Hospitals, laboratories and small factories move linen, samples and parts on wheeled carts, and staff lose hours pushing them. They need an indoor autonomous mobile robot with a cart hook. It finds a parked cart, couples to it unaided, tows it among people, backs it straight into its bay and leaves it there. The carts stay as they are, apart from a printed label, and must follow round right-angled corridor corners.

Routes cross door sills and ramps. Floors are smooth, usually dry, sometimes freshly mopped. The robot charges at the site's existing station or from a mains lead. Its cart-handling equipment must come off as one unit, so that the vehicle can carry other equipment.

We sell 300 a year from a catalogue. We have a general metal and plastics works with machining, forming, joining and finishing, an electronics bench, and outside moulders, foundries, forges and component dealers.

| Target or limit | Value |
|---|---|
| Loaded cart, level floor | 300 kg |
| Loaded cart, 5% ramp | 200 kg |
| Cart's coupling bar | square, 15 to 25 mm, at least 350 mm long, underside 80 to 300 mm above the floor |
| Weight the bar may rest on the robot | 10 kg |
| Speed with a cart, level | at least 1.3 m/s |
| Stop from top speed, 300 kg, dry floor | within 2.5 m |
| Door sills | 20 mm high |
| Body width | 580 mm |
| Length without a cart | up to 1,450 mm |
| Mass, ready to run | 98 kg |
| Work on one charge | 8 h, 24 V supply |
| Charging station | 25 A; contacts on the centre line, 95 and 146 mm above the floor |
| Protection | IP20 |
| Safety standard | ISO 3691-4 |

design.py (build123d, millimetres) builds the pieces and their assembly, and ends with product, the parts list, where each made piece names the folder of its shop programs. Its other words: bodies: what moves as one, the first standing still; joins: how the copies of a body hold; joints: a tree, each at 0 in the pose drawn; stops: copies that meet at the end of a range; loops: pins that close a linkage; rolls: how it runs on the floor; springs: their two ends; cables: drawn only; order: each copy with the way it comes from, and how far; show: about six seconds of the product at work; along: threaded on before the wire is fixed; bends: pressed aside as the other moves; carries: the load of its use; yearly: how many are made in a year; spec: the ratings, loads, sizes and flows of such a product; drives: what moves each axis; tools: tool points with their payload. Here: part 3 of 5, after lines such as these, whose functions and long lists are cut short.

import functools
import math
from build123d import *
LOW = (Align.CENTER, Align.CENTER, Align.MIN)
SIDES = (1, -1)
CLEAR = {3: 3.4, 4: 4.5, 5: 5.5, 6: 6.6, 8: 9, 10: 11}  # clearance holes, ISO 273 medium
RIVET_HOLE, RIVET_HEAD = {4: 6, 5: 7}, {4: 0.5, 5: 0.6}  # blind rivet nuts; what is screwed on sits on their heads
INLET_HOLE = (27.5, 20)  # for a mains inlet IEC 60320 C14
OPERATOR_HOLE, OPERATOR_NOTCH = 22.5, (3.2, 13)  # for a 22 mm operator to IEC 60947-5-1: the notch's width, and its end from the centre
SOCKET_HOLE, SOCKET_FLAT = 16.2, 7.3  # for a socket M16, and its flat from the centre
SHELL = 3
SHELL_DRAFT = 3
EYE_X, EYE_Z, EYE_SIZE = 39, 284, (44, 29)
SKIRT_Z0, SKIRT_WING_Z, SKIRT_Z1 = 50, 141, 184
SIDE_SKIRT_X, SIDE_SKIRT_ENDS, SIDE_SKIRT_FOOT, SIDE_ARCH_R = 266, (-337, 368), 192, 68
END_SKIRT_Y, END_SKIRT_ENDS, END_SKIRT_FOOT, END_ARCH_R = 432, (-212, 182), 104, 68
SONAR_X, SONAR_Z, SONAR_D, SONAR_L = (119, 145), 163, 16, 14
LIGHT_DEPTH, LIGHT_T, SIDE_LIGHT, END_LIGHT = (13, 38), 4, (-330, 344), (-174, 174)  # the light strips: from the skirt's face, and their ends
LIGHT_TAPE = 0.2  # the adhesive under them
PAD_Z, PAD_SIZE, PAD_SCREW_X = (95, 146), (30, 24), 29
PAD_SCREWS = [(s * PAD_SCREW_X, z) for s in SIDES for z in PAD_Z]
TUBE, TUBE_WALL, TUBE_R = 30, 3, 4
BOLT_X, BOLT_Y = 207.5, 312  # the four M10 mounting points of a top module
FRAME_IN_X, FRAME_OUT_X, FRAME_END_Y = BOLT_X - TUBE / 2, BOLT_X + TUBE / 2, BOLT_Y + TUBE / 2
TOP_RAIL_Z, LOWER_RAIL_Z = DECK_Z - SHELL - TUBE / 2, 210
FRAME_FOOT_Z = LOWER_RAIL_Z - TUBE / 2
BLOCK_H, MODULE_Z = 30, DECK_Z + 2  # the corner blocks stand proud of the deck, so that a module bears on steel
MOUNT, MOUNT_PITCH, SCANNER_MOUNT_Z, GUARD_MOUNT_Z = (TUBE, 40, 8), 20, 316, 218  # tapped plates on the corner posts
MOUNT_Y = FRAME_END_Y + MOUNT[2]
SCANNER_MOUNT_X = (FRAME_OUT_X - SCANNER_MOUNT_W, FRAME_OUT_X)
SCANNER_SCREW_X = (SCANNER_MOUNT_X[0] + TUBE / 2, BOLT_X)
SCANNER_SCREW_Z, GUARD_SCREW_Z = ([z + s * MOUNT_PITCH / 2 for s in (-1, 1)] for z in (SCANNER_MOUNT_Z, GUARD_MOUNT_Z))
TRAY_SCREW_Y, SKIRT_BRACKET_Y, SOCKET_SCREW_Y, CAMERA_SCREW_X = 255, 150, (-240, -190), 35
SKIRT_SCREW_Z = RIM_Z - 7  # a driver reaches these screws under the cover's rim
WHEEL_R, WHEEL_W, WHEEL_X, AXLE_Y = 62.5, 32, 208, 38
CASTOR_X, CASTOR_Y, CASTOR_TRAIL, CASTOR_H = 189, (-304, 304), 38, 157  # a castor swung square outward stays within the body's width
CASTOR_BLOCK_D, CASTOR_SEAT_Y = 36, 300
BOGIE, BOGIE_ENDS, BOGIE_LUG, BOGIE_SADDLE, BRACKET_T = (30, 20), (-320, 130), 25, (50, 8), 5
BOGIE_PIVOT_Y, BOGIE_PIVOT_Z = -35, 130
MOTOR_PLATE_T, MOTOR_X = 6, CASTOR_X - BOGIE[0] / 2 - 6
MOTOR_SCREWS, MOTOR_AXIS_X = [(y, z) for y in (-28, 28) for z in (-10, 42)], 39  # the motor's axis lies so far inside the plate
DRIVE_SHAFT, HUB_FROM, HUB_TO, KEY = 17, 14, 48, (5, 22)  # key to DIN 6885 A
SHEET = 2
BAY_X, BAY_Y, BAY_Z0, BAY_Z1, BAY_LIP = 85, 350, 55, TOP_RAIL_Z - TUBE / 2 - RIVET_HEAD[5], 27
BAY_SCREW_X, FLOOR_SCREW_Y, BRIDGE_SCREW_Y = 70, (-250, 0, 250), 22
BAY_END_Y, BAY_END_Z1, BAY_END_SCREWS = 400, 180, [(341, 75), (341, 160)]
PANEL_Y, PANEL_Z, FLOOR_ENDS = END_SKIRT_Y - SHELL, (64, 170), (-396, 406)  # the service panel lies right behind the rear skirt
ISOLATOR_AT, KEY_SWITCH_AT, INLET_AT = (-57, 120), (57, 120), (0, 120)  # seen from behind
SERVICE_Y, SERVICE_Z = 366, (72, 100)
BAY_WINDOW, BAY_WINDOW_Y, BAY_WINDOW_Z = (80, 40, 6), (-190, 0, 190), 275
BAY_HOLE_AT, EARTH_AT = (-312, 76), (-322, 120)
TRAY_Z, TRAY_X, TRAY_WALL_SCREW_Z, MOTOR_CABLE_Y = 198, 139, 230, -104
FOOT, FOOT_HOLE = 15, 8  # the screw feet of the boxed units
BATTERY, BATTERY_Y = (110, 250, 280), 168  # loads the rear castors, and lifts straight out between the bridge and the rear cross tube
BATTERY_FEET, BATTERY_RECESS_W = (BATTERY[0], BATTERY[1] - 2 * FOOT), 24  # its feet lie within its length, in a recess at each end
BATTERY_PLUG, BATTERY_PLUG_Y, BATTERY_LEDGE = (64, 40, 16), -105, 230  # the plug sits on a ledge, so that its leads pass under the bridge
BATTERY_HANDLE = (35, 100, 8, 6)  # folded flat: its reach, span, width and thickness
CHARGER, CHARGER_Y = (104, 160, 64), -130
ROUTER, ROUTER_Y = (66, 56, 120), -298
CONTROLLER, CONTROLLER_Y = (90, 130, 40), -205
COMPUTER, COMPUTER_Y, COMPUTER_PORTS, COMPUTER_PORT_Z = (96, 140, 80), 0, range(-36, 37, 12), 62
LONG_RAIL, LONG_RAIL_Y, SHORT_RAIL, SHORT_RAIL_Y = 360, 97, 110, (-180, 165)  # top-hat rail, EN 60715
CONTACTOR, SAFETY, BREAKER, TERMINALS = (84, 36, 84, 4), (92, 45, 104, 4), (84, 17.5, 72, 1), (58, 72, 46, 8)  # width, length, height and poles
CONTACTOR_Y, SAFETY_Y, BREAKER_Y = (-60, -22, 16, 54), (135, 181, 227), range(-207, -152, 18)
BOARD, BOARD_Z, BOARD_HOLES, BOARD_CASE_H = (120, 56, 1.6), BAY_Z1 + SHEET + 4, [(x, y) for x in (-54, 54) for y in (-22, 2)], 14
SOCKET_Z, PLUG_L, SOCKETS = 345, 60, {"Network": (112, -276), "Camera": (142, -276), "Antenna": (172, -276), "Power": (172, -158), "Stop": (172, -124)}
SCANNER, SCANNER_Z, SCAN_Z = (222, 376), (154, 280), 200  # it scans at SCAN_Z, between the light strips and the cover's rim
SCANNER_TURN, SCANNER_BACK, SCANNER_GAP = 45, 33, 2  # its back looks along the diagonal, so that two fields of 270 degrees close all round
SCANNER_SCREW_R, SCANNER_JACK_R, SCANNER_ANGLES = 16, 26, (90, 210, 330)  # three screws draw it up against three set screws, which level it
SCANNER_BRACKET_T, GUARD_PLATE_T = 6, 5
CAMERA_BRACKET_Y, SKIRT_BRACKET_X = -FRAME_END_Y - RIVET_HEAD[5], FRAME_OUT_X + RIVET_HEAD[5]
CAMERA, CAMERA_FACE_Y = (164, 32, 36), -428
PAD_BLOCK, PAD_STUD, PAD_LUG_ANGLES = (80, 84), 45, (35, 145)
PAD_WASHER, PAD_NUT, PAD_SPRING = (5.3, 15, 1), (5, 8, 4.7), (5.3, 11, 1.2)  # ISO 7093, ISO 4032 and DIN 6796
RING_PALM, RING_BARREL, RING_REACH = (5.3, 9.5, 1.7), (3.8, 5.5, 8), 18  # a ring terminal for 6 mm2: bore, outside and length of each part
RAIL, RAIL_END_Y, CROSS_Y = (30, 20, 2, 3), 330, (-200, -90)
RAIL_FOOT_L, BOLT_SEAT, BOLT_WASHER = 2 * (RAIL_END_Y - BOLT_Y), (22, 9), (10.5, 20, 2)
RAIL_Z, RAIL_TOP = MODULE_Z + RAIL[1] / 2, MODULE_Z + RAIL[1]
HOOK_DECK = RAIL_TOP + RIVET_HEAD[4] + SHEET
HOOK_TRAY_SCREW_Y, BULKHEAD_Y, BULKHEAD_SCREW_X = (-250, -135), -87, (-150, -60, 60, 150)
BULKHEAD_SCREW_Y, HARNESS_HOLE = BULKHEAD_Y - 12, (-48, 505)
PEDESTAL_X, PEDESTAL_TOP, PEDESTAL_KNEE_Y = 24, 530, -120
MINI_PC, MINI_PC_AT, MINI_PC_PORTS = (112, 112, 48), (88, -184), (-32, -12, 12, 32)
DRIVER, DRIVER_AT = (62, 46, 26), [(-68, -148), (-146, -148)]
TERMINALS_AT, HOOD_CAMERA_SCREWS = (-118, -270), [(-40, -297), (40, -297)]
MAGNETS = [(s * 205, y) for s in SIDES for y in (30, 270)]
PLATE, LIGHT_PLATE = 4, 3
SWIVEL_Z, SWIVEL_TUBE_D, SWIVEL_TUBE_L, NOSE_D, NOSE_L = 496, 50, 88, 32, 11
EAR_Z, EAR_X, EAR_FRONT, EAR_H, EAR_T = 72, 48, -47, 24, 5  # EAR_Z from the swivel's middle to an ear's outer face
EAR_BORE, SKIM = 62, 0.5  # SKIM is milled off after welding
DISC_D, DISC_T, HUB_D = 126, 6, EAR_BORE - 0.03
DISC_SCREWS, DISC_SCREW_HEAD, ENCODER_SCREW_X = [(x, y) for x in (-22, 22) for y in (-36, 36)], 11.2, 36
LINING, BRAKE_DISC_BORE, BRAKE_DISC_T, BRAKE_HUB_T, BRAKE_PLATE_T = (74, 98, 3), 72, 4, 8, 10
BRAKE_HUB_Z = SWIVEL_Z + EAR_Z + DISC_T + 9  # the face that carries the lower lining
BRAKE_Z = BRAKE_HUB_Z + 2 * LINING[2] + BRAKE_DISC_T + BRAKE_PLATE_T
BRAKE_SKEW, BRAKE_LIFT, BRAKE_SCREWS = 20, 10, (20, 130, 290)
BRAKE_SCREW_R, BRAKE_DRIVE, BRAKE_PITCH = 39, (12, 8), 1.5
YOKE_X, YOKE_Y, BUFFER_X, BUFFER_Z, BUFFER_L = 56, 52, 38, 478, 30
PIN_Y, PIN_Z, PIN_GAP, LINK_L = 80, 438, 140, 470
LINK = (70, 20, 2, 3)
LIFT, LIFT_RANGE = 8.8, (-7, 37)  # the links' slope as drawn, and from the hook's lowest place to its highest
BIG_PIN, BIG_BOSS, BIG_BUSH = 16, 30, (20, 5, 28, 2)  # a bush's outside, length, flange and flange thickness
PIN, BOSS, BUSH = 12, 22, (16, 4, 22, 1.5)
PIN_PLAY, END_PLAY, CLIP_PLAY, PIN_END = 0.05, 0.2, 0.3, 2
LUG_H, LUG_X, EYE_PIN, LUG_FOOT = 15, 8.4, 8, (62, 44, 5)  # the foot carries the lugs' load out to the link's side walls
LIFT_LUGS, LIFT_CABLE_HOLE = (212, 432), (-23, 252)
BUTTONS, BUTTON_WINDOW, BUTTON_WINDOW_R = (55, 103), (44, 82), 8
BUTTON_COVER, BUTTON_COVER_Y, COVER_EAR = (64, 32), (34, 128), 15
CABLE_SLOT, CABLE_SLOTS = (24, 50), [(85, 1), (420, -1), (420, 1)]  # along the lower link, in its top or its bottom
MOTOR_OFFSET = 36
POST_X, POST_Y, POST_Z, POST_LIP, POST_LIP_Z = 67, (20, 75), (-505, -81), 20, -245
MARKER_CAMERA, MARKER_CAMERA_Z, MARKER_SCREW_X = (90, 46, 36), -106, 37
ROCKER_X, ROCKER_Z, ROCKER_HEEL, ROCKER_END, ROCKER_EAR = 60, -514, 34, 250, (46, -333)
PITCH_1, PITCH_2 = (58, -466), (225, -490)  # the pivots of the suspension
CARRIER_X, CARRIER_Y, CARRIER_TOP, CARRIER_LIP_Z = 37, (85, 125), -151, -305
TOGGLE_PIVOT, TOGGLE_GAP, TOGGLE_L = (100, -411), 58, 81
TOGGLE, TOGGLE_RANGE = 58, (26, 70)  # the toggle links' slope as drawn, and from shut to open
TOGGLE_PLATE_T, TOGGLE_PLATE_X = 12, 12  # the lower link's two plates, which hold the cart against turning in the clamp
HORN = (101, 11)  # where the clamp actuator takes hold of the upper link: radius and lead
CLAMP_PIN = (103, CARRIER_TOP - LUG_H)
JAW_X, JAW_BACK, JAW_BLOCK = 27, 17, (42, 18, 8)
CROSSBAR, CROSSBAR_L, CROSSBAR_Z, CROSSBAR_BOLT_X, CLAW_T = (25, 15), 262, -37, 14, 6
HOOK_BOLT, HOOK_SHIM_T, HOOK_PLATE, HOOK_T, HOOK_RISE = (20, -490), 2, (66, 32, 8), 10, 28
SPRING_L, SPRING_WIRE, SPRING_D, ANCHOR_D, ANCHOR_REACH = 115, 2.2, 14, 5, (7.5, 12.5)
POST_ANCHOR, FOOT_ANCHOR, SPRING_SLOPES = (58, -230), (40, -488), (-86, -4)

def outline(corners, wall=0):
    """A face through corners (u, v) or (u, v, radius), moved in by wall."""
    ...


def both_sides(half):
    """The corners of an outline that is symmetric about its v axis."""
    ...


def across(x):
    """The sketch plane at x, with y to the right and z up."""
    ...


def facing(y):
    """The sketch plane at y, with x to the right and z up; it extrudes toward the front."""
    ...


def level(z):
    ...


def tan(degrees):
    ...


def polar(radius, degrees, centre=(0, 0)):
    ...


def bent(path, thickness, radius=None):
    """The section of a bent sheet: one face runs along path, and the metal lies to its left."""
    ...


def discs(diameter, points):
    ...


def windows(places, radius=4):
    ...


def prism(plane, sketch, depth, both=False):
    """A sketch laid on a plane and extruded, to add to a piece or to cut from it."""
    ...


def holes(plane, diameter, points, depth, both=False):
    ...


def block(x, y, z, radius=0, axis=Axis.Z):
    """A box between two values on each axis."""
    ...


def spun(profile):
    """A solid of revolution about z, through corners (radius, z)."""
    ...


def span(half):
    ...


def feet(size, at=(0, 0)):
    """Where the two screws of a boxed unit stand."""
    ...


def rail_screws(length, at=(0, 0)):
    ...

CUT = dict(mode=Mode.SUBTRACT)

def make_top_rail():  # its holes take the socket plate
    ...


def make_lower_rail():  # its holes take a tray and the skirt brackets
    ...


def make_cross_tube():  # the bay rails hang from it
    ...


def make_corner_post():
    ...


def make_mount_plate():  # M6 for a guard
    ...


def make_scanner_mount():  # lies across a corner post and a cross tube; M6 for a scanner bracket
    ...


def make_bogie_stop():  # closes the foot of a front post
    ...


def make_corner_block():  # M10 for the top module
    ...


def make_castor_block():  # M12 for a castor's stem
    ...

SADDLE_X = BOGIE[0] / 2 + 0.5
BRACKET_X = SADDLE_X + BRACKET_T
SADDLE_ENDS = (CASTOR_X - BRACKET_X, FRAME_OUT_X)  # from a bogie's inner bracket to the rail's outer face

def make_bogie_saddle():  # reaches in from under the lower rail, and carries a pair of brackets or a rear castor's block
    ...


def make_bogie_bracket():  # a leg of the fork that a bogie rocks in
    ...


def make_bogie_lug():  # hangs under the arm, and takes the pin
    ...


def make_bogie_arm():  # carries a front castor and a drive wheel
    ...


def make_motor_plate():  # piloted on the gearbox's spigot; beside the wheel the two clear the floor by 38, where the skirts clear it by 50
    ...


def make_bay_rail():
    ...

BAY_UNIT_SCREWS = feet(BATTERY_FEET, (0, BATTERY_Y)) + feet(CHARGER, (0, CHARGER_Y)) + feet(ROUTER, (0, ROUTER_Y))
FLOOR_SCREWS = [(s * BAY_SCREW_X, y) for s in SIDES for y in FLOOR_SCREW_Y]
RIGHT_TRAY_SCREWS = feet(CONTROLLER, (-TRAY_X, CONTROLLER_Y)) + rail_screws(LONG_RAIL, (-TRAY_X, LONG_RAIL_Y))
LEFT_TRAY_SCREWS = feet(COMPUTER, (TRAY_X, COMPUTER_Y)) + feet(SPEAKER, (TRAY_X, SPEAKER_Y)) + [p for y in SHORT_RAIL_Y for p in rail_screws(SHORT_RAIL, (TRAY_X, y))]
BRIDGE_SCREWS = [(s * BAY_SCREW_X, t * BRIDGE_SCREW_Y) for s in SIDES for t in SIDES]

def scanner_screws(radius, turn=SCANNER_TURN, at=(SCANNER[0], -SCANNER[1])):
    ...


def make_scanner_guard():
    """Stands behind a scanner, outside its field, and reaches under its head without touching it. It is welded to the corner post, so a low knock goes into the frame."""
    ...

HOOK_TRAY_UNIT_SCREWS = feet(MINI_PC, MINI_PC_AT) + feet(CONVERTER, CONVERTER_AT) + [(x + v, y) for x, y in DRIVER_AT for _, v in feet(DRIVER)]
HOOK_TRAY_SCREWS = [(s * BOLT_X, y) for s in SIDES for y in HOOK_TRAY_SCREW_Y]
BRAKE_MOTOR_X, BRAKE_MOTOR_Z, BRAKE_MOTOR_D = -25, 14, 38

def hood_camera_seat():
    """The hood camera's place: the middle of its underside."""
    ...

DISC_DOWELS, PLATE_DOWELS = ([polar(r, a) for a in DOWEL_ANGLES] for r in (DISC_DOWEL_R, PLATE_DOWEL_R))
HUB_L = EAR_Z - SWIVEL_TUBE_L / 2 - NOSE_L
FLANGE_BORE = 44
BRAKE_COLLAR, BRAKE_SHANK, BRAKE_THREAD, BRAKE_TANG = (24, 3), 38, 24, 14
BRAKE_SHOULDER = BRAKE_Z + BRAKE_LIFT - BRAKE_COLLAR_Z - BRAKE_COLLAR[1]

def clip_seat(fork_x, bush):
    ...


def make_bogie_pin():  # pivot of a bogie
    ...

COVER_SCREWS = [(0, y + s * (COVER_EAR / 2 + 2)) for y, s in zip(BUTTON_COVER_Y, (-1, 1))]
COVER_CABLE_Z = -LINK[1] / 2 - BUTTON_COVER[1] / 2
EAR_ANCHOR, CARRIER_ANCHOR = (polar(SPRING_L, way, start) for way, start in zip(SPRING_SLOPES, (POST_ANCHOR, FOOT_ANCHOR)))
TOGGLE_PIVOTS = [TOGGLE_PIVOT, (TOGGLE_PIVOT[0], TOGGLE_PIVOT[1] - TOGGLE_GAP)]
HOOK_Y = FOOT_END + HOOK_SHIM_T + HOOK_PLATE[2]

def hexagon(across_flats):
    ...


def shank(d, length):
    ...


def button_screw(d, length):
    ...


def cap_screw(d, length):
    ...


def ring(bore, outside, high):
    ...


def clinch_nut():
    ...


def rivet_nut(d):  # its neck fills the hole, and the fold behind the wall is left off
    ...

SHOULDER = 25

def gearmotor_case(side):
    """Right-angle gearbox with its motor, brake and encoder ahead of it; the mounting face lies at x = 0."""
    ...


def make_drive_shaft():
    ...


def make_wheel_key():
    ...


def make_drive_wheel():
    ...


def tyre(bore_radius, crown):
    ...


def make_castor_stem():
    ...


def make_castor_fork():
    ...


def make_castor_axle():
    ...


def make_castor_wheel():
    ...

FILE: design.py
def boxed(size, radius=4):
    """A unit's case on its two screw feet."""
    with BuildPart(mode=Mode.PRIVATE) as case:
        add(block(span(size[0] / 2), span(size[1] / 2), (0, size[2]), radius))
        chamfer(case.edges().group_by(Axis.Z)[-1], 1.5)
        add(block(span(min(size[0] / 2 - 6, 24)), span(size[1] / 2 + FOOT), (0, 3), 4))
        add(holes(level(0), CLEAR[4], feet(size), 3), **CUT)
    return case.part


def grid(across_count, along_count, pitch):
    return [((i - (across_count - 1) / 2) * pitch, (j - (along_count - 1) / 2) * pitch) for i in range(across_count) for j in range(along_count)]


def make_battery():
    (width, length, high), plug_end = BATTERY, BATTERY_PLUG_Y + BATTERY_PLUG[1]
    reach, grip, bar, thick = BATTERY_HANDLE
    with BuildPart() as battery:
        add(block(span(width / 2), span(length / 2), (0, high), 8))
        chamfer(battery.edges().group_by(Axis.Z)[-1], 1.5)
        add(block(span(width), (-length, plug_end + 2), (BATTERY_LEDGE, high)), **CUT)
        add(prism(level(3), windows([(0, s * length / 2, BATTERY_RECESS_W, 2 * FOOT) for s in SIDES]), high), **CUT)
        add(holes(level(0), CLEAR[4], feet(BATTERY_FEET), 3), **CUT)
        add(block(span(BATTERY_PLUG[0] / 2), (BATTERY_PLUG_Y, plug_end), (BATTERY_LEDGE, BATTERY_LEDGE + BATTERY_PLUG[2]), 2))  # its one plug, for all its leads
        with BuildSketch(level(high)):  # its handle
            add(bent([(0, grip / 2), (reach, grip / 2), (reach, -grip / 2), (0, -grip / 2)], bar))
        extrude(amount=thick)
    return battery.part


def make_charger():
    with BuildPart() as charger:
        add(boxed(CHARGER, 14))
        add(prism(level(CHARGER[2]), windows([(x, 0, 3, 110) for x in range(-36, 37, 12)], 1), -2), **CUT)
    return charger.part


def make_router():
    return boxed(ROUTER)


def make_motor_controller():
    with BuildPart() as controller:
        add(boxed(CONTROLLER))
        add(block((-40, -24), span(48), (CONTROLLER[2], CONTROLLER[2] + 14)))
        add(holes(level(CONTROLLER[2] + 14), 6, [(-32, y) for _, y in grid(1, 8, 12)], -4), **CUT)
        add(prism(level(CONTROLLER[2]), windows([(x, 0, 4, 110) for x in range(-10, 39, 8)], 1), -8), **CUT)
    return controller.part


def perforated(size, holes_across, holes_along, pitch):
    with BuildPart() as case:
        add(boxed(size, 2))
        add(holes(level(size[2]), 0.55 * pitch, grid(holes_across, holes_along, pitch), -2), **CUT)
    return case.part


def make_computer():
    with BuildPart() as computer_case:
        add(perforated(COMPUTER, 6, 9, 14))
        add(prism(facing(COMPUTER[1] / 2), windows([(x, COMPUTER_PORT_Z, 9, 12) for x in COMPUTER_PORTS], 1), 4), **CUT)
    return computer_case.part


def make_mini_pc():
    with BuildPart() as pc:
        add(boxed(MINI_PC, 10))
        add(prism(facing(-MINI_PC[1] / 2), windows([(x, 24, 14, 11) for x in MINI_PC_PORTS], 1), -4), **CUT)
        add(holes(level(MINI_PC[2]), 9, [(38, 38)], -1), **CUT)
    return pc.part


@functools.cache
def make_actuator_driver():
    with BuildPart() as driver:
        add(boxed(DRIVER))
        add(block((-28, -18), span(19), (DRIVER[2], DRIVER[2] + 9)))
    return driver.part


@functools.cache
def top_hat_rail(length):
    with BuildPart() as rail:
        with BuildSketch(facing(0)):
            add(outline(both_sides([(13.5, 0), (13.5, 6.5), (17.5, 6.5), (17.5, 7.5), (12.5, 7.5), (12.5, 1)])))
        extrude(amount=length / 2, both=True)
        add(holes(level(0), CLEAR[4], rail_screws(length), 1), **CUT)
    return rail.part


@functools.cache
def rail_unit(width, length, height, poles):
    """A stepped case that clips on the top-hat rail, with a row of terminal screws on each shoulder."""
    half = [(17.5, 7.5), (17.5, 6.5), (15.5, 6.5), (15.5, 3), (width / 2, 3), (width / 2, 0.68 * height), (0.27 * width, 0.68 * height), (0.27 * width, height)]
    with BuildPart() as unit:
        with BuildSketch(facing(0)):
            add(outline(both_sides(half)))
        extrude(amount=length / 2, both=True)
        add(holes(level(0.68 * height), 5, [(s * 0.39 * width, y) for s in SIDES for _, y in grid(1, poles, length / poles)], -4), **CUT)
    return unit.part


def make_comb_busbar():
    """Lies on the breakers' shoulders, with a pin in each supply terminal and a feed clamp on top."""
    pins = [(0, y - BREAKER_Y[0]) for y in BREAKER_Y]
    with BuildPart() as comb:
        add(block((-9, 6), (-8, pins[-1][1] + 8), (0, 6), 2))
        add(holes(level(0), 5, pins, -4))
        add(block((-9, 6), span(8), (6, 14), 2))
    return comb.part


@functools.cache
def panel_fitting(key=None):
    """A 16 mm push button, or a socket with its key at this angle; the panel's face lies at z = 0."""
    face = [(6, 3), (6, 5), (0, 5)] if key is None else [(6, 3), (6, -8), (0, -8)]
    with BuildPart() as fitting:
        add(spun([(0, -22), (7, -22), (8, -21), (8, 0), (10, 0), (10, 2), (9, 3), *face]))
        add(block((SOCKET_FLAT - 0.1, 9), span(9), (-22, 0)), **CUT)
        if key is not None:
            add(holes(level(2), 2, [polar(5.8, key)], -10))
    return fitting.part

def module_plug(key):
    """Its grip stands above the hook's tray."""
    with BuildPart() as cable_plug:
        add(spun([(0, -7), (5.5, -7), (6.02, -6.5), (6.02, 3), (8, 3), (8, 32), (9, 33), (9, PLUG_L - 9), (5, PLUG_L), (0, PLUG_L)]))
        add(holes(level(3), 2.3, [polar(5.8, key)], -10), **CUT)
    return cable_plug.part


@functools.cache
def make_ultrasonic_sensor():
    """A sender and a receiver on one small board."""
    with BuildPart() as sensor:
        add(holes(level(0), SONAR_D - 0.1, grid(2, 1, SONAR_X[1] - SONAR_X[0]), SONAR_L))
        add(block(span(22.5), span(10), (0, -1.6)))
    return sensor.part


@functools.cache
def make_charging_pad():
    with BuildPart() as pad:
        with BuildSketch():
            RectangleRounded(*PAD_SIZE, 2)
        extrude(amount=SHELL + 0.5)
        add(spun([*shank(5, PAD_STUD), (0, 0)]))
    return pad.part


@functools.cache
def make_pad_terminal():
    """Its palm lies on z = 0, and its wire leaves along x."""
    (hole, width, t), (bore, tube, length) = RING_PALM, RING_BARREL
    with BuildPart() as lug:
        with BuildSketch():
            Circle(width / 2)
            Rectangle(RING_REACH - length + 1, tube - 1, align=(Align.MIN, Align.CENTER))
            Circle(hole / 2, **CUT)
        extrude(amount=t)
        add(holes(across(RING_REACH), tube, [(0, tube / 2)], -length))
        add(holes(across(RING_REACH), bore, [(0, tube / 2)], 1 - length), **CUT)
    return lug.part


@functools.cache
def light_strip(ends, depths):
    """Lies along a skirt's shoulder, in the skirt's coordinates."""
    (near, low), (far, high) = ((-depth, SKIRT_Z1 + LIGHT_TAPE + depth * tan(SHELL_DRAFT)) for depth in depths)
    with BuildPart() as strip:
        with BuildSketch(across(ends[0])):
            add(outline([(low, near), (high, far), (high + LIGHT_T, far, 1), (low + LIGHT_T, near, 3)]))
        extrude(amount=ends[1] - ends[0])
    return strip.part


def make_brake_motor():
    """A worm gearmotor, with its output on z and its underside at z = 0."""
    lugs = [polar(BRAKE_SCREW_R, a) for a in BRAKE_SCREWS]
    with BuildPart() as motor:
        add(spun([(0, 0), (32, 0), (32, 18, 3), (17, 18), (17, 24, 2), (0, 24)]))
        add(holes(level(0), 16, lugs, 8))
        add(holes(facing(14), 20, [(BRAKE_MOTOR_X, BRAKE_MOTOR_Z)], 50))
        with BuildSketch(facing(-30)):
            with Locations((BRAKE_MOTOR_X, BRAKE_MOTOR_Z)):
                Circle(BRAKE_MOTOR_D / 2)
                Rectangle(BRAKE_MOTOR_D, 30, mode=Mode.INTERSECT)
        extrude(amount=74)
        add(holes(facing(-104), 14, [(BRAKE_MOTOR_X, BRAKE_MOTOR_Z)], 5))
        add(holes(level(0), 20.1, [(0, 0)], 24), **CUT)
        add(holes(level(3.9), 30.2, [(0, 0)], 12.6), **CUT)  # the output has 1.5 of end float
        add(holes(level(0), CLEAR[5], lugs, 24), **CUT)
    return motor.part


def make_brake_motor_output():
    with BuildPart() as output:
        add(ring(0, 20, 23))
        add(holes(level(4), 30, [(0, 0)], 11))  # the worm wheel
        with BuildSketch():
            Circle(BRAKE_DRIVE[0] / 2 + 0.03)
            Rectangle(BRAKE_DRIVE[1] + 0.06, 20, mode=Mode.INTERSECT)
        extrude(amount=BRAKE_TANG - BRAKE_SHOULDER, **CUT)
    return output.part


def make_swivel_encoder():
    with BuildPart() as encoder:
        with BuildSketch():
            SlotOverall(2 * ENCODER_SCREW_X + 12, 18)
            Circle(26)
            add(discs(CLEAR[3], [(s * ENCODER_SCREW_X, 0) for s in SIDES]), **CUT)
        extrude(amount=3)
        Cylinder(21, 18, align=LOW)
        with BuildSketch():  # its pilot centres it in the flange
            Circle(FLANGE_BORE / 2 - 0.03)
            Circle(FLANGE_BORE / 2 - 3, **CUT)
        extrude(amount=-2)
    return encoder.part


OPERATOR_THREAD, OPERATOR_STUB, OPERATOR_DEPTH, CONTACTS = 13, (19, 6), 47, (38, 20)
RESUME_BEZEL, KEY_BEZEL, STOP_BEZEL, STOP_COLLAR = 8, 9, 4, 13


def operator_lug():
    return block(span(1.5), (8, OPERATOR_NOTCH[1] - 0.2), (0, 0.2 - SHEET), 1.4)


@functools.cache
def operator(bezel):
    """The head of a 22 mm button or key switch, for panels of 1 to 5; the panel's face lies at z = 0."""
    (stub, length), thread_end = OPERATOR_STUB, -OPERATOR_THREAD
    with BuildPart() as head:
        add(spun([(0, thread_end - length), (stub / 2, thread_end - length), (stub / 2, thread_end), (10.3, thread_end), (11, thread_end + 0.7), (11, 0), (15, 0), (15, bezel - 1), (14, bezel), (0, bezel)]))
        add(operator_lug())
    return head.part


@functools.cache
def make_contact_block():
    """Clips on an operator, behind its nut."""
    with BuildPart() as contacts:
        add(block(span(14.75), span(14.75), (-OPERATOR_THREAD, -OPERATOR_THREAD - 9), 3))
        add(block(span(CONTACTS[0] / 2), span(CONTACTS[1] / 2), (-OPERATOR_THREAD - 9, -OPERATOR_DEPTH), 1))
        add(holes(level(-OPERATOR_THREAD), OPERATOR_STUB[0], [(0, 0)], -OPERATOR_STUB[1]), **CUT)
        add(holes(level(-OPERATOR_DEPTH), 5.5, [(s * 13, t * 5) for s in SIDES for t in SIDES], 3), **CUT)
    return contacts.part


ISOLATOR_DEPTH, ISOLATOR_STUD_X, ISOLATOR_BARREL = 48, 11, 12


def make_isolator():
    """Goes through the panel from behind; the panel's face lies at z = 0."""
    with BuildPart() as switch:
        add(spun([(0, -34), (22, -34, 3), (22, -SHEET), (11, -SHEET), (11, ISOLATOR_BARREL - 0.7), (10.3, ISOLATOR_BARREL), (0, ISOLATOR_BARREL)]))
        add(Pos(0, 0, -0.2) * operator_lug())
        add(holes(level(-34), 8, [(s * ISOLATOR_STUD_X, 0) for s in SIDES], 34 - ISOLATOR_DEPTH))
        add(Pos(0, 0, ISOLATOR_BARREL) * make_isolator_key(), **CUT)
    return switch.part


@functools.cache
def make_isolator_key():
    """Its stem locks in the barrel by a cross pin."""
    with BuildPart() as key:
        add(spun([(0, -10), (5, -10), (5, 0), (7, 0), (7, 4), (0, 4)]))
        add(holes(across(0), 3, [(0, -7)], 8, True))
        add(block(span(3), span(10), (4, 16), 2.5, Axis.X))
    return key.part


def make_stop_head():
    return spun([(0, 0), (14.5, 0), (14.5, 9), (20, 13), (20, 19, 3), (0, 21)])


@functools.cache
def grommet(hole, bore, outside, lip):
    """The sheet lies below z = 0."""
    r, inner, outer, soft = hole / 2, bore / 2, outside / 2, 0.4 * lip
    return spun([(inner, lip, soft / 2), (outer, lip, soft), (outer, 0, soft), (r, 0), (r, -SHEET), (outer, -SHEET, soft), (outer, -SHEET - lip, soft), (inner, -SHEET - lip, soft / 2)])


@functools.cache
def edge_trim(width, height, radius, sheet):
    """A rubber channel all round a window; the sheet lies below z = 0."""
    wall, lip = 1.2, 3
    with BuildPart() as trim:
        for grow, z, high in ((lip, 0, wall), (0, -sheet, sheet), (lip, -sheet - wall, wall)):
            with BuildSketch(level(z)):
                RectangleRounded(width + 2 * grow, height + 2 * grow, radius + grow)
                RectangleRounded(width - 2 * wall, height - 2 * wall, radius - wall, **CUT)
            extrude(amount=high)
    return trim.part


INLET_DEPTH, INLET_TAB, INLET_PINS = 16, 8, [(-7, -2), (7, -2), (0, 2)]  # live, neutral and earth
INLET_BODY = [size - 0.4 for size in INLET_HOLE]


def make_mains_inlet():
    """The panel's face lies at z = 0."""
    width, flange, floor = INLET_HOLE[0], 3, -13.5
    with BuildPart() as inlet:
        add(prism(level(0), windows([(0, 0, 31, 24)], 2), flange))
        add(prism(level(0), windows([(0, 0, *INLET_BODY)], 2.3), -INLET_DEPTH))
        add(prism(level(flange), outline(both_sides([(12.3, -8.3), (12.3, 3.3), (7.3, 8.3)])), floor - flange), **CUT)
        for x, y in INLET_PINS:
            add(block((x - 1, x + 1), (y - 2, y + 2), (floor, 1.5)))
            add(block((x - 0.4, x + 0.4), (y - 3.15, y + 3.15), (-INLET_DEPTH - INLET_TAB, -INLET_DEPTH)))
        for s in SIDES:  # the snaps that spring out behind the panel
            add(prism(facing(0), outline([(s * (width / 2 - 0.5), -SHEET - 0.1), (s * (width / 2 + 1), -SHEET - 0.1), (s * (width / 2 - 0.5), -SHEET - 7)]), 4, True))
    return inlet.part


def make_inlet_boot():  # drawn at its free size
    """Stretches 6% over the inlet's body, and shuts in its tabs."""
    (width, height), mouth, end, wall = (size / 1.06 for size in INLET_BODY), -10, -46, 2
    with BuildPart() as boot:
        add(prism(level(mouth), windows([(0, 0, width + 2 * wall, height + 2 * wall)], 2.3 + wall), end - mouth))
        add(prism(level(mouth), windows([(0, 0, width, height)], 2.3), end - mouth + wall), **CUT)
        add(holes(level(end), 11, [(0, 0)], wall), **CUT)
    return boot.part


# A linear actuator lies along y from its rear eye, with its motor above the tube.
CAP_L, NUT_L, ROD_D, CLEAR_OF_EYE = 14, 8, 20, 17
GLAND, GLAND_Y, GLAND_Z = (12, 16, 10), 30, MOTOR_OFFSET + 16  # the cable's outlet on the gearbox


def actuator_section(grow=0):
    return outline(both_sides([(15 + grow, -15 - grow, 5), (15 + grow, 15 + grow, 9)]))


@functools.cache
def make_actuator_gland():
    with BuildPart() as gland:
        add(block(span(GLAND[0] / 2), (GLAND_Y - GLAND[1] / 2, GLAND_Y + GLAND[1] / 2), (GLAND_Z, GLAND_Z + GLAND[2]), 3))
        fillet(gland.edges().group_by(Axis.Z)[-1], 2)
    return gland.part


def actuator_case(shortest, longest):
    end = shortest - CLEAR_OF_EYE - CAP_L
    with BuildPart() as case:
        with BuildSketch(across(0)):
            add(outline([(-10, -10, 9.9), (16, -10), (16, 10), (-10, 10, 9.9)]))
            Circle(EYE_PIN / 2 + 0.02, **CUT)
        extrude(amount=LUG_X - 0.4, both=True)
        add(prism(facing(14), outline(both_sides([(17.5, -16, 5), (17.5, MOTOR_OFFSET + 17.5, 17)])), -26))
        add(prism(facing(40), actuator_section(), 40 - end))
        add(holes(facing(40), 30, [(0, MOTOR_OFFSET)], -5))
        add(holes(facing(45), 34, [(0, MOTOR_OFFSET)], -63))
        add(holes(facing(108), 12, [(0, MOTOR_OFFSET)], -3))
        for s in SIDES:  # the screws of the gearbox's lid
            add(holes(facing(14), 6, [(s * 11, MOTOR_OFFSET + 4)], 2))
            add(prism(facing(12), Pos(s * 11, MOTOR_OFFSET + 4) * hexagon(2.5), -1.5), **CUT)
        add(make_actuator_gland(), **CUT)
        add(holes(facing(end), ROD_D + 4.2, [(0, 0)], longest - shortest + NUT_L), **CUT)
    return case.part


@functools.cache
def make_actuator_cap():
    with BuildPart() as cap:
        add(prism(facing(0), actuator_section(1), -CAP_L))
        add(holes(facing(0), ROD_D + 0.1, [(0, 0)], -CAP_L), **CUT)
    return cap.part


def actuator_rod(shortest, longest):
    """Its eye lies at the origin."""
    length = CLEAR_OF_EYE + CAP_L + longest - shortest
    with BuildPart() as rod:
        add(holes(facing(-13), ROD_D, [(0, 0)], length - 13))
        add(holes(facing(-length), ROD_D + 4, [(0, 0)], NUT_L))
        with BuildSketch(across(0)):
            add(outline([(-14, -9), (9, -9, 8.9), (9, 9, 8.9), (-14, 9)]))
            Circle(EYE_PIN / 2 + 0.02, **CUT)
        extrude(amount=LUG_X - 0.4, both=True)
    return rod.part


# ---------------------------------------------------------------- where the copies stand

UP, DOWN, REAR, FRONT, LEFT, RIGHT = (0, 0, 1), (0, 0, -1), (0, 1, 0), (0, -1, 0), (1, 0, 0), (-1, 0, 0)
HERE, ABOUT, ALONG_X = Location(), Rot(0, 0, 180), Rot(0, 90, 0)
BOTH_WAYS = [HERE, ABOUT]


def seat(x, y, z, way):
    """The place of a screw, nut or bush whose head looks that way."""
    return Plane((x, y, z), z_dir=way).location


def upright(points, z, way=UP):
    return [seat(x, y, z, way) for x, y in points]


def slope(a, b):
    return math.degrees(math.atan2(b.Z - a.Z, b.Y - a.Y))


def link_frames(lift):
    return [Pos(0, PIN_Y, z) * Rot(lift, 0, 0) for z in (PIN_Z, PIN_Z + PIN_GAP)]


LUG_RISE = LINK[1] / 2 + LUG_FOOT[2] + LUG_H


def lift_eyes(lift):
    lower, upper = link_frames(lift)
    return (lower * Pos(0, LIFT_LUGS[0], LUG_RISE)).position, (upper * Pos(0, LIFT_LUGS[1], -LUG_RISE)).position


LOWER, UPPER = link_frames(LIFT)
HEAD = Pos((UPPER * Pos(0, LINK_L, 0)).position)
TOGGLES = [HEAD * Pos(0, *pivot) * Rot(TOGGLE, 0, 0) for pivot in TOGGLE_PIVOTS]
JAW = Pos((TOGGLES[0] * Pos(0, TOGGLE_L, 0)).position)


def clamp_eyes(toggle):
    return (HEAD * Pos(0, *CLAMP_PIN)).position, (HEAD * Pos(0, *polar(HORN[0], toggle + HORN[1], TOGGLE_PIVOT))).position


def apart(eyes):
    return (eyes[1] - eyes[0]).length


LIFT_EYES, CLAMP_EYES = lift_eyes(LIFT), clamp_eyes(TOGGLE)
LIFT_STROKE = tuple(apart(lift_eyes(a)) for a in LIFT_RANGE)
CLAMP_STROKE = tuple(apart(clamp_eyes(a)) for a in TOGGLE_RANGE[::-1])
LIFT_TURN, CLAMP_TURN = Rot(slope(*LIFT_EYES), 0, 0), Rot(slope(*CLAMP_EYES), 0, 0) * Rot(0, 180, 0)
LIFT_CASE, CLAMP_CASE = Pos(LIFT_EYES[0]) * LIFT_TURN, Pos(CLAMP_EYES[0]) * CLAMP_TURN
BOGIES = [Pos(s * CASTOR_X, BOGIE_PIVOT_Y, BOGIE_PIVOT_Z) for s in SIDES]
CASTORS = [Pos(s * CASTOR_X, y, 0) for y in CASTOR_Y for s in SIDES]
CASTOR_HUBS = [at * Pos(0, CASTOR_TRAIL, WHEEL_R) * ALONG_X for at in CASTORS]
AXLES = [Pos(s * MOTOR_X, AXLE_Y, WHEEL_R) * Rot(0, s * 90, 0) for s in SIDES]
CORNERS = [Pos(BOLT_X, -BOLT_Y, 0), Pos(BOLT_X, BOLT_Y, 0) * ABOUT, Pos(-BOLT_X, BOLT_Y, 0) * ABOUT, Pos(-BOLT_X, -BOLT_Y, 0)]
FLANGES = [Pos(0, 0, SWIVEL_Z + EAR_Z), Pos(0, 0, SWIVEL_Z - EAR_Z) * Rot(0, 180, 0)]
BRAKE_MOTOR = Pos(0, 0, BRAKE_Z + BRAKE_LIFT) * Rot(0, 0, BRAKE_SKEW)
FRONT_FACE = facing(-END_SKIRT_Y).location
PAD_STUDS = [facing(-BAY_END_Y).location * Pos(0, z) * Rot(0, 0, a) * Rot(180, 0, 0) for z, a in zip(PAD_Z, PAD_LUG_ANGLES)]
PAD_LUG_Z = PAD_WASHER[2] + PAD_NUT[2]
BRIDGE = Pos(0, 0, BAY_Z1) * ABOUT  # the board's sockets face the front, and their leads keep off the battery
BOARD_AT = BRIDGE * Pos(0, 0, BOARD_Z - BAY_Z1)
SERVICE = [across(BAY_X + SHEET).location * Pos(-SERVICE_Y, z) for z in SERVICE_Z]
MODULE_SOCKETS = {kind: Pos(*at, SOCKET_Z) for kind, at in SOCKETS.items()}
ISOLATOR, KEY_SWITCH, INLET = (ABOUT * facing(-PANEL_Y).location * Pos(at) for at in (ISOLATOR_AT, KEY_SWITCH_AT, INLET_AT))
EARTH = ABOUT * seat(BAY_X, *EARTH_AT, RIGHT)
RESUME, STOP = (UPPER * Pos(0, y, LINK[1] / 2) for y in BUTTONS)
BUSBAR = Pos(TRAY_X - 0.39 * BREAKER[0], BREAKER_Y[0], TRAY_Z + 0.68 * BREAKER[2])
LIFT_FORKS = [LOWER * Pos(0, LIFT_LUGS[0], LUG_RISE), UPPER * Pos(0, LIFT_LUGS[1], -LUG_RISE) * Rot(180, 0, 0)]
BRAKE_HUB = Pos(0, 0, BRAKE_HUB_Z - BRAKE_HUB_T + SKIM)
FORK_SIDES = [s * (LUG_X + PLATE / 2) for s in SIDES]
EYES = [*LIFT_EYES, *CLAMP_EYES]


def pivot(frame, y, z, toward):
    """A pivot's middle, with z along its pin and x toward its set screw (degrees from the rear, upward)."""
    return frame * Pos(0, y, z) * Rot(toward + 90, 0, 0) * ALONG_X


LINK_PIVOTS = [pivot(LOWER, 0, 0, 90), pivot(LOWER, LINK_L, 0, -105), pivot(UPPER, 0, 0, 90), pivot(UPPER, LINK_L, 0, 90)]
BOGIE_PIVOTS = [pivot(at, 0, 0, -90) for at in BOGIES]
ROCKER_PIVOT, CARRIER_PIVOT = pivot(HEAD, *PITCH_1, 180), pivot(HEAD, *PITCH_2, 90)
TOGGLE_ROOTS = [pivot(HEAD, *p, 180) for p in TOGGLE_PIVOTS]
JAW_PIVOTS = [pivot(JAW, 0, 0, 130), pivot(JAW, 0, -TOGGLE_GAP, -70)]
SMALL_PIVOTS = [*((at, BRACKET_X) for at in BOGIE_PIVOTS), (ROCKER_PIVOT, POST_X), (CARRIER_PIVOT, ROCKER_X), *((at, CARRIER_X) for at in TOGGLE_ROOTS), *((at, JAW_X) for at in JAW_PIVOTS)]


def both_ends(at, half):
    return [at * seat(0, 0, s * half, (0, 0, s)) for s in SIDES]


def behind(screws, grip, way=DOWN):
    """The places of the nuts that these screws go into."""
    return [at * seat(0, 0, -grip, way) for at in screws]


def on_side(side, places):
    return [at for at in places if at.position.X * side > 0]


def anchors(x, at, way):
    return [HEAD * seat(s * x, *at, (s * way, 0, 0)) for s in SIDES]


ANCHORS = anchors(ROCKER_X - LIGHT_PLATE, EAR_ANCHOR, -1) + anchors(ROCKER_X - LIGHT_PLATE, FOOT_ANCHOR, -1)
LONG_ANCHORS = anchors(POST_X - LIGHT_PLATE, POST_ANCHOR, -1) + anchors(CARRIER_X, CARRIER_ANCHOR, 1)
SPRING_ENDS = [[(at * Pos(0, 0, reach)).position for at, reach in zip(pair, ANCHOR_REACH)] for pair in zip(ANCHORS, LONG_ANCHORS)]


def spring_place(a, b):
    way = (b - a).normalized()
    return Plane((a + b) / 2 - way * (SPRING_L / 2), x_dir=Vector(LEFT) - way * way.X, z_dir=way).location


PLACES = {
    "Corner post": CORNERS,
    "Corner block": [at * Pos(0, 0, MODULE_Z - BLOCK_H) for at in CORNERS],
    "Mount plate": [at * Pos(0, 0, GUARD_MOUNT_Z) * facing(-TUBE / 2).location for at in CORNERS[1::2]],
    "Scanner mount": [turn * Pos(sum(SCANNER_MOUNT_X) / 2, 0, SCANNER_MOUNT_Z) * facing(-FRAME_END_Y).location for turn in BOTH_WAYS],
    "Bogie stop": [at * Pos(0, 0, FRAME_FOOT_Z) for at in CORNERS[::3]],
    "Top rail": [Pos(s * BOLT_X, 0, TOP_RAIL_Z) for s in SIDES],
    "Lower rail": [turn * Pos(BOLT_X, 0, LOWER_RAIL_Z) for turn in BOTH_WAYS],
    "Cross tube": [turn * Pos(0, -BOLT_Y, TOP_RAIL_Z) for turn in BOTH_WAYS],
    "Castor block": [at * Pos(0, 0, CASTOR_H) for at in CASTORS[2:]],
    "Bogie saddle": [Pos(s * sum(SADDLE_ENDS) / 2, y, BOGIE_PIVOT_Z) for y in (BOGIE_PIVOT_Y, CASTOR_SEAT_Y) for s in SIDES],
    "Bogie bracket": [at * Pos(s * (SADDLE_X + BRACKET_T / 2), 0, 0) for at in BOGIES for s in SIDES],
    "Motor plate": [Pos(s * (MOTOR_X + MOTOR_PLATE_T / 2), AXLE_Y, WHEEL_R) for s in SIDES],
    "Motor screw": [seat(s * (MOTOR_X + MOTOR_PLATE_T), AXLE_Y + y, WHEEL_R + z, (s, 0, 0)) for s in SIDES for y, z in MOTOR_SCREWS],
    "Drive tyre": [at * Pos(0, 0, WHEEL_X - MOTOR_X) for at in AXLES],
    "Wheel washer": [at * Pos(0, 0, HUB_TO) for at in AXLES],
    "Wheel screw": [at * Pos(0, 0, HUB_TO + 2) for at in AXLES],
    "Castor stem": [at * Pos(0, 0, CASTOR_H) for at in CASTORS],
    "Bay rail screw": [seat(s * BAY_SCREW_X, t * BOLT_Y, BAY_Z1 - SHEET, DOWN) for s in SIDES for t in SIDES],
    "Floor screw": upright(FLOOR_SCREWS, BAY_Z0 - SHEET, DOWN),
    "Bay end screw": [turn * seat(s * (BAY_X + SHEET), -y, z, (s, 0, 0)) for turn in BOTH_WAYS for s in SIDES for y, z in BAY_END_SCREWS],
    "Tray wall screw": [seat(s * (BAY_X + SHEET), t * TRAY_SCREW_Y, TRAY_WALL_SCREW_Z, (s, 0, 0)) for s in SIDES for t in SIDES],
    "Frame screw": [seat(s * (FRAME_IN_X + TUBE_WALL), t * TRAY_SCREW_Y, LOWER_RAIL_Z, (s, 0, 0)) for s in SIDES for t in SIDES]
    + [seat(FRAME_IN_X + TUBE_WALL, y, TOP_RAIL_Z, LEFT) for y in SOCKET_SCREW_Y],
    "Bay trim": [turn * across(BAY_X).location * Pos(y, BAY_WINDOW_Z) for turn in BOTH_WAYS for y in BAY_WINDOW_Y],
    "Unit screw": upright(BAY_UNIT_SCREWS, BAY_Z0 + 3) + upright(RIGHT_TRAY_SCREWS[:2] + LEFT_TRAY_SCREWS[:4], TRAY_Z + 3) + upright(HOOK_TRAY_UNIT_SCREWS, HOOK_DECK + 3),
    "Short rail": [*(Pos(TRAY_X, y, TRAY_Z) for y in SHORT_RAIL_Y), Pos(*TERMINALS_AT, HOOK_DECK)],
    "Rail screw": upright(RIGHT_TRAY_SCREWS[2:] + LEFT_TRAY_SCREWS[4:], TRAY_Z + 1) + upright(rail_screws(SHORT_RAIL, TERMINALS_AT), HOOK_DECK + 1),
    "Contactor": [Pos(-TRAY_X, y, TRAY_Z) for y in CONTACTOR_Y],
    "Safety module": [Pos(-TRAY_X, y, TRAY_Z) for y in SAFETY_Y],
    "Breaker": [Pos(TRAY_X, y, TRAY_Z) for y in BREAKER_Y],
    "Terminal row": [Pos(TRAY_X, SHORT_RAIL_Y[1], TRAY_Z), Pos(*TERMINALS_AT, HOOK_DECK)],
    "Bridge screw": upright(BRIDGE_SCREWS, BAY_Z1 + SHEET),
    "Board standoff": [BRIDGE * Pos(at) for at in BOARD_HOLES],
    "Board screw": [BOARD_AT * at for at in upright(BOARD_HOLES, BOARD[2] + BOARD_CASE_H)],
    "Panel nut": [at * seat(0, 0, -SHEET, DOWN) for at in (*MODULE_SOCKETS.values(), *SERVICE)],
    "Scanner": [turn * Pos(SCANNER[0], -SCANNER[1], 0) * Rot(0, 0, SCANNER_TURN) for turn in BOTH_WAYS],
    **{name: [turn * at for turn in BOTH_WAYS for at in upright(scanner_screws(r), SCANNER_Z[1] + SCANNER_GAP + SCANNER_BRACKET_T)]
       for name, r in (("Scanner screw", SCANNER_SCREW_R), ("Levelling screw", SCANNER_JACK_R))},
    "Corner screw": [turn * seat(x, -MOUNT_Y - SCANNER_BRACKET_T, z, FRONT) for turn in BOTH_WAYS for x in SCANNER_SCREW_X for z in SCANNER_SCREW_Z]
    + [turn * seat(BOLT_X, MOUNT_Y + GUARD_PLATE_T, z, REAR) for turn in BOTH_WAYS for z in GUARD_SCREW_Z],
    "Depth camera": [Pos(0, CAMERA_FACE_Y + CAMERA[1] / 2, EYE_Z - CAMERA[2] / 2), hood_camera_seat()],
    "Camera bracket screw": [seat(s * CAMERA_SCREW_X, CAMERA_BRACKET_Y - SHEET, TOP_RAIL_Z, FRONT) for s in SIDES],
    "Side skirt": [turn * across(SIDE_SKIRT_X).location for turn in BOTH_WAYS],
    "Skirt bracket": [turn * Pos(0, s * SKIRT_BRACKET_Y, 0) for turn in BOTH_WAYS for s in SIDES],
    "Skirt bracket screw": [turn * seat(SKIRT_BRACKET_X + LIGHT_PLATE, s * SKIRT_BRACKET_Y, SKIRT_SCREW_Z, LEFT) for turn in BOTH_WAYS for s in SIDES],
    "Skirt screw": [FRONT_FACE * Pos(at) for at in PAD_SCREWS],
    "Rear skirt screw": [ABOUT * FRONT_FACE * Pos(at) for at in PAD_SCREWS],
    "Charging pad": [FRONT_FACE * Pos(0, z, -SHELL) for z in PAD_Z],
    # Each lead's terminal is clamped between two nuts and a spring washer, so that no plastic lies in its joint
    **{name: [at * Pos(0, 0, z) for at in PAD_STUDS] for name, z in (
        ("Pad washer", 0), ("Pad nut", PAD_WASHER[2]), ("Pad terminal", PAD_LUG_Z), ("Pad spring washer", PAD_LUG_Z + RING_PALM[2]), ("Terminal nut", PAD_LUG_Z + RING_PALM[2] + PAD_SPRING[2]))},
    "Ultrasonic sensor": [FRONT_FACE * Pos(s * sum(SONAR_X) / 2, SONAR_Z, -SONAR_L) for s in SIDES],
    "Hook rail": [Pos(s * BOLT_X, 0, RAIL_Z) for s in SIDES],
    "Rail foot": [at * Pos(0, 0, RAIL_Z) for at in CORNERS],
    "Grommet": [Pos(s * TRAY_X, MOTOR_CABLE_Y, TRAY_Z) for s in SIDES],
    "Hook cross bar": [Pos(0, y, RAIL_Z) for y in CROSS_Y],
    "Pedestal cheek": [Pos(s * (PEDESTAL_X - PLATE / 2), 0, 0) for s in SIDES],
    "Module washer": [at * Pos(0, 0, RAIL_TOP - BOLT_SEAT[1]) for at in CORNERS],
    "Module bolt": [at * Pos(0, 0, RAIL_TOP - BOLT_SEAT[1] + BOLT_WASHER[2]) for at in CORNERS],
    "Hook tray screw": upright(HOOK_TRAY_SCREWS, HOOK_DECK),
    "Hook rivet nut": upright(HOOK_TRAY_SCREWS, RAIL_TOP),
    "Bulkhead screw": upright([(x, BULKHEAD_SCREW_Y) for x in BULKHEAD_SCREW_X], RAIL_TOP + SHEET),
    "Hood camera screw": upright(HOOD_CAMERA_SCREWS, HOOK_DECK + SHEET),
    "Actuator driver": [Pos(*at, HOOK_DECK) * Rot(0, 0, 90) for at in DRIVER_AT],
    "Hood magnet": upright(MAGNETS, RAIL_TOP),
    "Swivel bearing": [at * Pos(0, 0, -HUB_L) for at in FLANGES],
    "Disc dowel": [FLANGES[0] * Pos(at) for at in DISC_DOWELS],
    "Plate dowel": [BRAKE_HUB * Pos(at) for at in PLATE_DOWELS],

    "Brake lining": [Pos(0, 0, BRAKE_HUB_Z + z) for z in (0, LINING[2] + BRAKE_DISC_T)],
    "Flange screw": [at * Pos(x, y, DISC_T) for at in FLANGES for x, y in DISC_SCREWS],
    "Swivel buffer": [seat(s * BUFFER_X, YOKE_Y, BUFFER_Z, FRONT) for s in SIDES],
    "Buffer nut": [seat(s * BUFFER_X, YOKE_Y + PLATE, BUFFER_Z, REAR) for s in SIDES],
    "Link trim": [LOWER * Pos(0, y, s * LINK[1] / 2) * Rot(90 - 90 * s, 0, 0) for y, s in CABLE_SLOTS],
    "Link grommet": [LOWER * Pos(*LIFT_CABLE_HOLE, LINK[1] / 2), UPPER * seat(0, BUTTON_COVER_Y[0], COVER_CABLE_Z, FRONT)],
    "Cover screw": [UPPER * at for at in upright(COVER_SCREWS, -LINK[1] / 2 - SHEET, DOWN)],
    "Encoder screw": [FLANGES[1] * Pos(s * ENCODER_SCREW_X, 0, DISC_T + 3) for s in SIDES],
    "Brake spacer": [BRAKE_MOTOR * Pos(*polar(BRAKE_SCREW_R, a), -BRAKE_LIFT) for a in BRAKE_SCREWS],
    "Brake motor screw": [BRAKE_MOTOR * Pos(*polar(BRAKE_SCREW_R, a), 8) for a in BRAKE_SCREWS],
    "Link bush": [b for at in LINK_PIVOTS for b in both_ends(at, YOKE_X)],
    "Link circlip": [c for at in LINK_PIVOTS for c in both_ends(at, clip_seat(YOKE_X, BIG_BUSH))],
    "Link set screw": [at * seat((BIG_PIN - PIN_PLAY) / 2 + 6, 0, 0, LEFT) for at in LINK_PIVOTS],
    "Bush": [b for at, fork_x in SMALL_PIVOTS for b in both_ends(at, fork_x)],
    "Pin circlip": [c for at, fork_x in SMALL_PIVOTS for c in both_ends(at, clip_seat(fork_x, BUSH))],
    "Set screw": [at * seat((PIN - PIN_PLAY) / 2 + 5, 0, 0, LEFT) for at, _ in SMALL_PIVOTS],
    "Actuator lug": [at * Pos(x, 0, 0) for at in (*LIFT_FORKS, HEAD * Pos(0, *CLAMP_PIN) * Rot(180, 0, 0)) for x in FORK_SIDES],
    "Eye screw": [Pos(eye) * seat(LUG_X + PLATE, 0, 0, LEFT) for eye in EYES],
    "Eye nut": [Pos(eye) * seat(LUG_X + PLATE - SHOULDER, 0, 0, RIGHT) for eye in EYES],
    "Button nut": [*(at * Pos(0, 0, -SHEET) * Rot(180, 0, 0) for at in (RESUME, STOP, KEY_SWITCH)), ISOLATOR],
    "Contact block": [RESUME, STOP, KEY_SWITCH],
    "Rocker cheek": [HEAD * Pos(s * (ROCKER_X - LIGHT_PLATE / 2), 0, 0) for s in SIDES],
    "Spring anchor": ANCHORS,
    "Long spring anchor": LONG_ANCHORS,
    "Return spring": [spring_place(*ends) for ends in SPRING_ENDS],
    "Toggle horn": [TOGGLES[0] * Pos(x, 0, 0) for x in FORK_SIDES],
    "Toggle plate": [TOGGLES[1] * Pos(s * TOGGLE_PLATE_X, 0, 0) for s in SIDES],
    "Claw": [JAW * Pos(s * (CROSSBAR_L + CLAW_T) / 2, 0, 0) for s in SIDES],
    "Crossbar bolt": [JAW * seat(s * CROSSBAR_BOLT_X, JAW_BACK + CROSSBAR[0], CROSSBAR_Z, REAR) for s in SIDES],
    "Hook bolt": [HEAD * seat(s * HOOK_BOLT[0], HOOK_Y, HOOK_BOLT[1], REAR) for s in SIDES],
}
PLACES["Camera screw"] = ([at * seat(s * CAMERA_SCREW_X, 0, -SHEET, DOWN) for at in PLACES["Depth camera"] for s in SIDES]
                          + [HEAD * seat(s * MARKER_SCREW_X, POST_Y[0], MARKER_CAMERA_Z, FRONT) for s in SIDES])
PLACES["Frame rivet nut"] = (behind(PLACES["Bay rail screw"] + PLACES["Camera bracket screw"], SHEET + RIVET_HEAD[5], UP)
                             + behind(PLACES["Skirt bracket screw"], LIGHT_PLATE + RIVET_HEAD[5], UP))
UNIT_NUTS, RAIL_NUTS, FRAME_NUTS, SKIRT_NUTS, PANEL_NUTS = (behind(PLACES[name], held + SHEET) for name, held in (
    ("Unit screw", 3), ("Rail screw", 1), ("Frame screw", TUBE_WALL), ("Skirt screw", END_SKIRT_Y - BAY_END_Y), ("Rear skirt screw", SHELL)))
BAY_NUTS = behind([at for name in ("Floor screw", "Bay end screw", "Tray wall screw", "Bridge screw") for at in PLACES[name]], 2 * SHEET)
TRAY_NUTS = UNIT_NUTS[6:12] + RAIL_NUTS[:6] + FRAME_NUTS[:4]
CLINCHED = {"Bay rail-1": on_side(1, BAY_NUTS), "Bay rail-2": on_side(-1, BAY_NUTS), "Bay floor-1": UNIT_NUTS[:6], "Left tray-1": on_side(1, TRAY_NUTS), "Right tray-1": on_side(-1, TRAY_NUTS),
            "Socket plate-1": FRAME_NUTS[4:], "Bay end-1": SKIRT_NUTS, "Service panel-1": PANEL_NUTS,
            "Hook tray-1": UNIT_NUTS[12:] + RAIL_NUTS[6:] + behind(PLACES["Hood camera screw"], 2 * SHEET)}
PLACES["Clinch nut"] = [at for nuts in CLINCHED.values() for at in nuts]

if __name__ == "__main__":
    assembly = Compound(children=[
        *[at * make_corner_post() for at in PLACES["Corner post"]],  # Corner post
        *[at * make_corner_block() for at in PLACES["Corner block"]],  # Corner block
        *[at * make_mount_plate() for at in PLACES["Mount plate"]],  # Mount plate
        *[at * make_scanner_mount() for at in PLACES["Scanner mount"]],  # Scanner mount
        *[at * make_scanner_guard() for at in PLACES["Scanner"]],  # Scanner guard
        *[at * make_bogie_stop() for at in PLACES["Bogie stop"]],  # Bogie stop
        *[at * make_top_rail() for at in PLACES["Top rail"]],  # Top rail
        *[at * make_lower_rail() for at in PLACES["Lower rail"]],  # Lower rail
        *[at * make_cross_tube() for at in PLACES["Cross tube"]],  # Cross tube
        *[at * make_castor_block() for at in PLACES["Castor block"]],  # Castor block
        *[at * make_bogie_saddle() for at in PLACES["Bogie saddle"]],  # Bogie saddle
        *[at * make_bogie_bracket() for at in PLACES["Bogie bracket"]],  # Bogie bracket
        *[at * make_bogie_arm() for at in BOGIES],  # Bogie arm
        *[at * make_bogie_lug() for at in BOGIES],  # Bogie lug
        *[at * make_bogie_pin() for at in BOGIE_PIVOTS],  # Bogie pin
        *[at * make_motor_plate() for at in PLACES["Motor plate"]],  # Motor plate
        Pos(MOTOR_X, AXLE_Y, WHEEL_R) * gearmotor_case(1),  # Left gearmotor-1
        Pos(-MOTOR_X, AXLE_Y, WHEEL_R) * gearmotor_case(-1),  # Right gearmotor-1
        *[at * make_drive_shaft() for at in AXLES],  # Drive shaft
        *[at * cap_screw(6, 16) for at in PLACES["Motor screw"]],  # Motor screw
        *[at * make_wheel_key() for at in AXLES],  # Wheel key
        *[at * make_drive_wheel() for at in AXLES],  # Drive wheel
        *[at * tyre(48, 6) for at in PLACES["Drive tyre"]],  # Drive tyre
        *[at * ring(6.4, 24, 2) for at in PLACES["Wheel washer"]],  # Wheel washer
        *[at * button_screw(6, 16) for at in PLACES["Wheel screw"]],  # Wheel screw
        *[at * make_castor_stem() for at in PLACES["Castor stem"]],  # Castor stem
        *[at * make_castor_fork() for at in CASTORS],  # Castor fork
        *[at * make_castor_axle() for at in CASTOR_HUBS],  # Castor axle
        *[at * make_castor_wheel() for at in CASTOR_HUBS],  # Castor wheel
        *[at * tyre(52, 9) for at in CASTOR_HUBS],  # Castor tyre
        *[at * make_bay_rail() for at in BOTH_WAYS],  # Bay rail
        *[at * rivet_nut(5) for at in PLACES["Frame rivet nut"]],  # Frame rivet nut
        *[at * clinch_nut() for at in PLACES["Clinch nut"]],  # Clinch nut
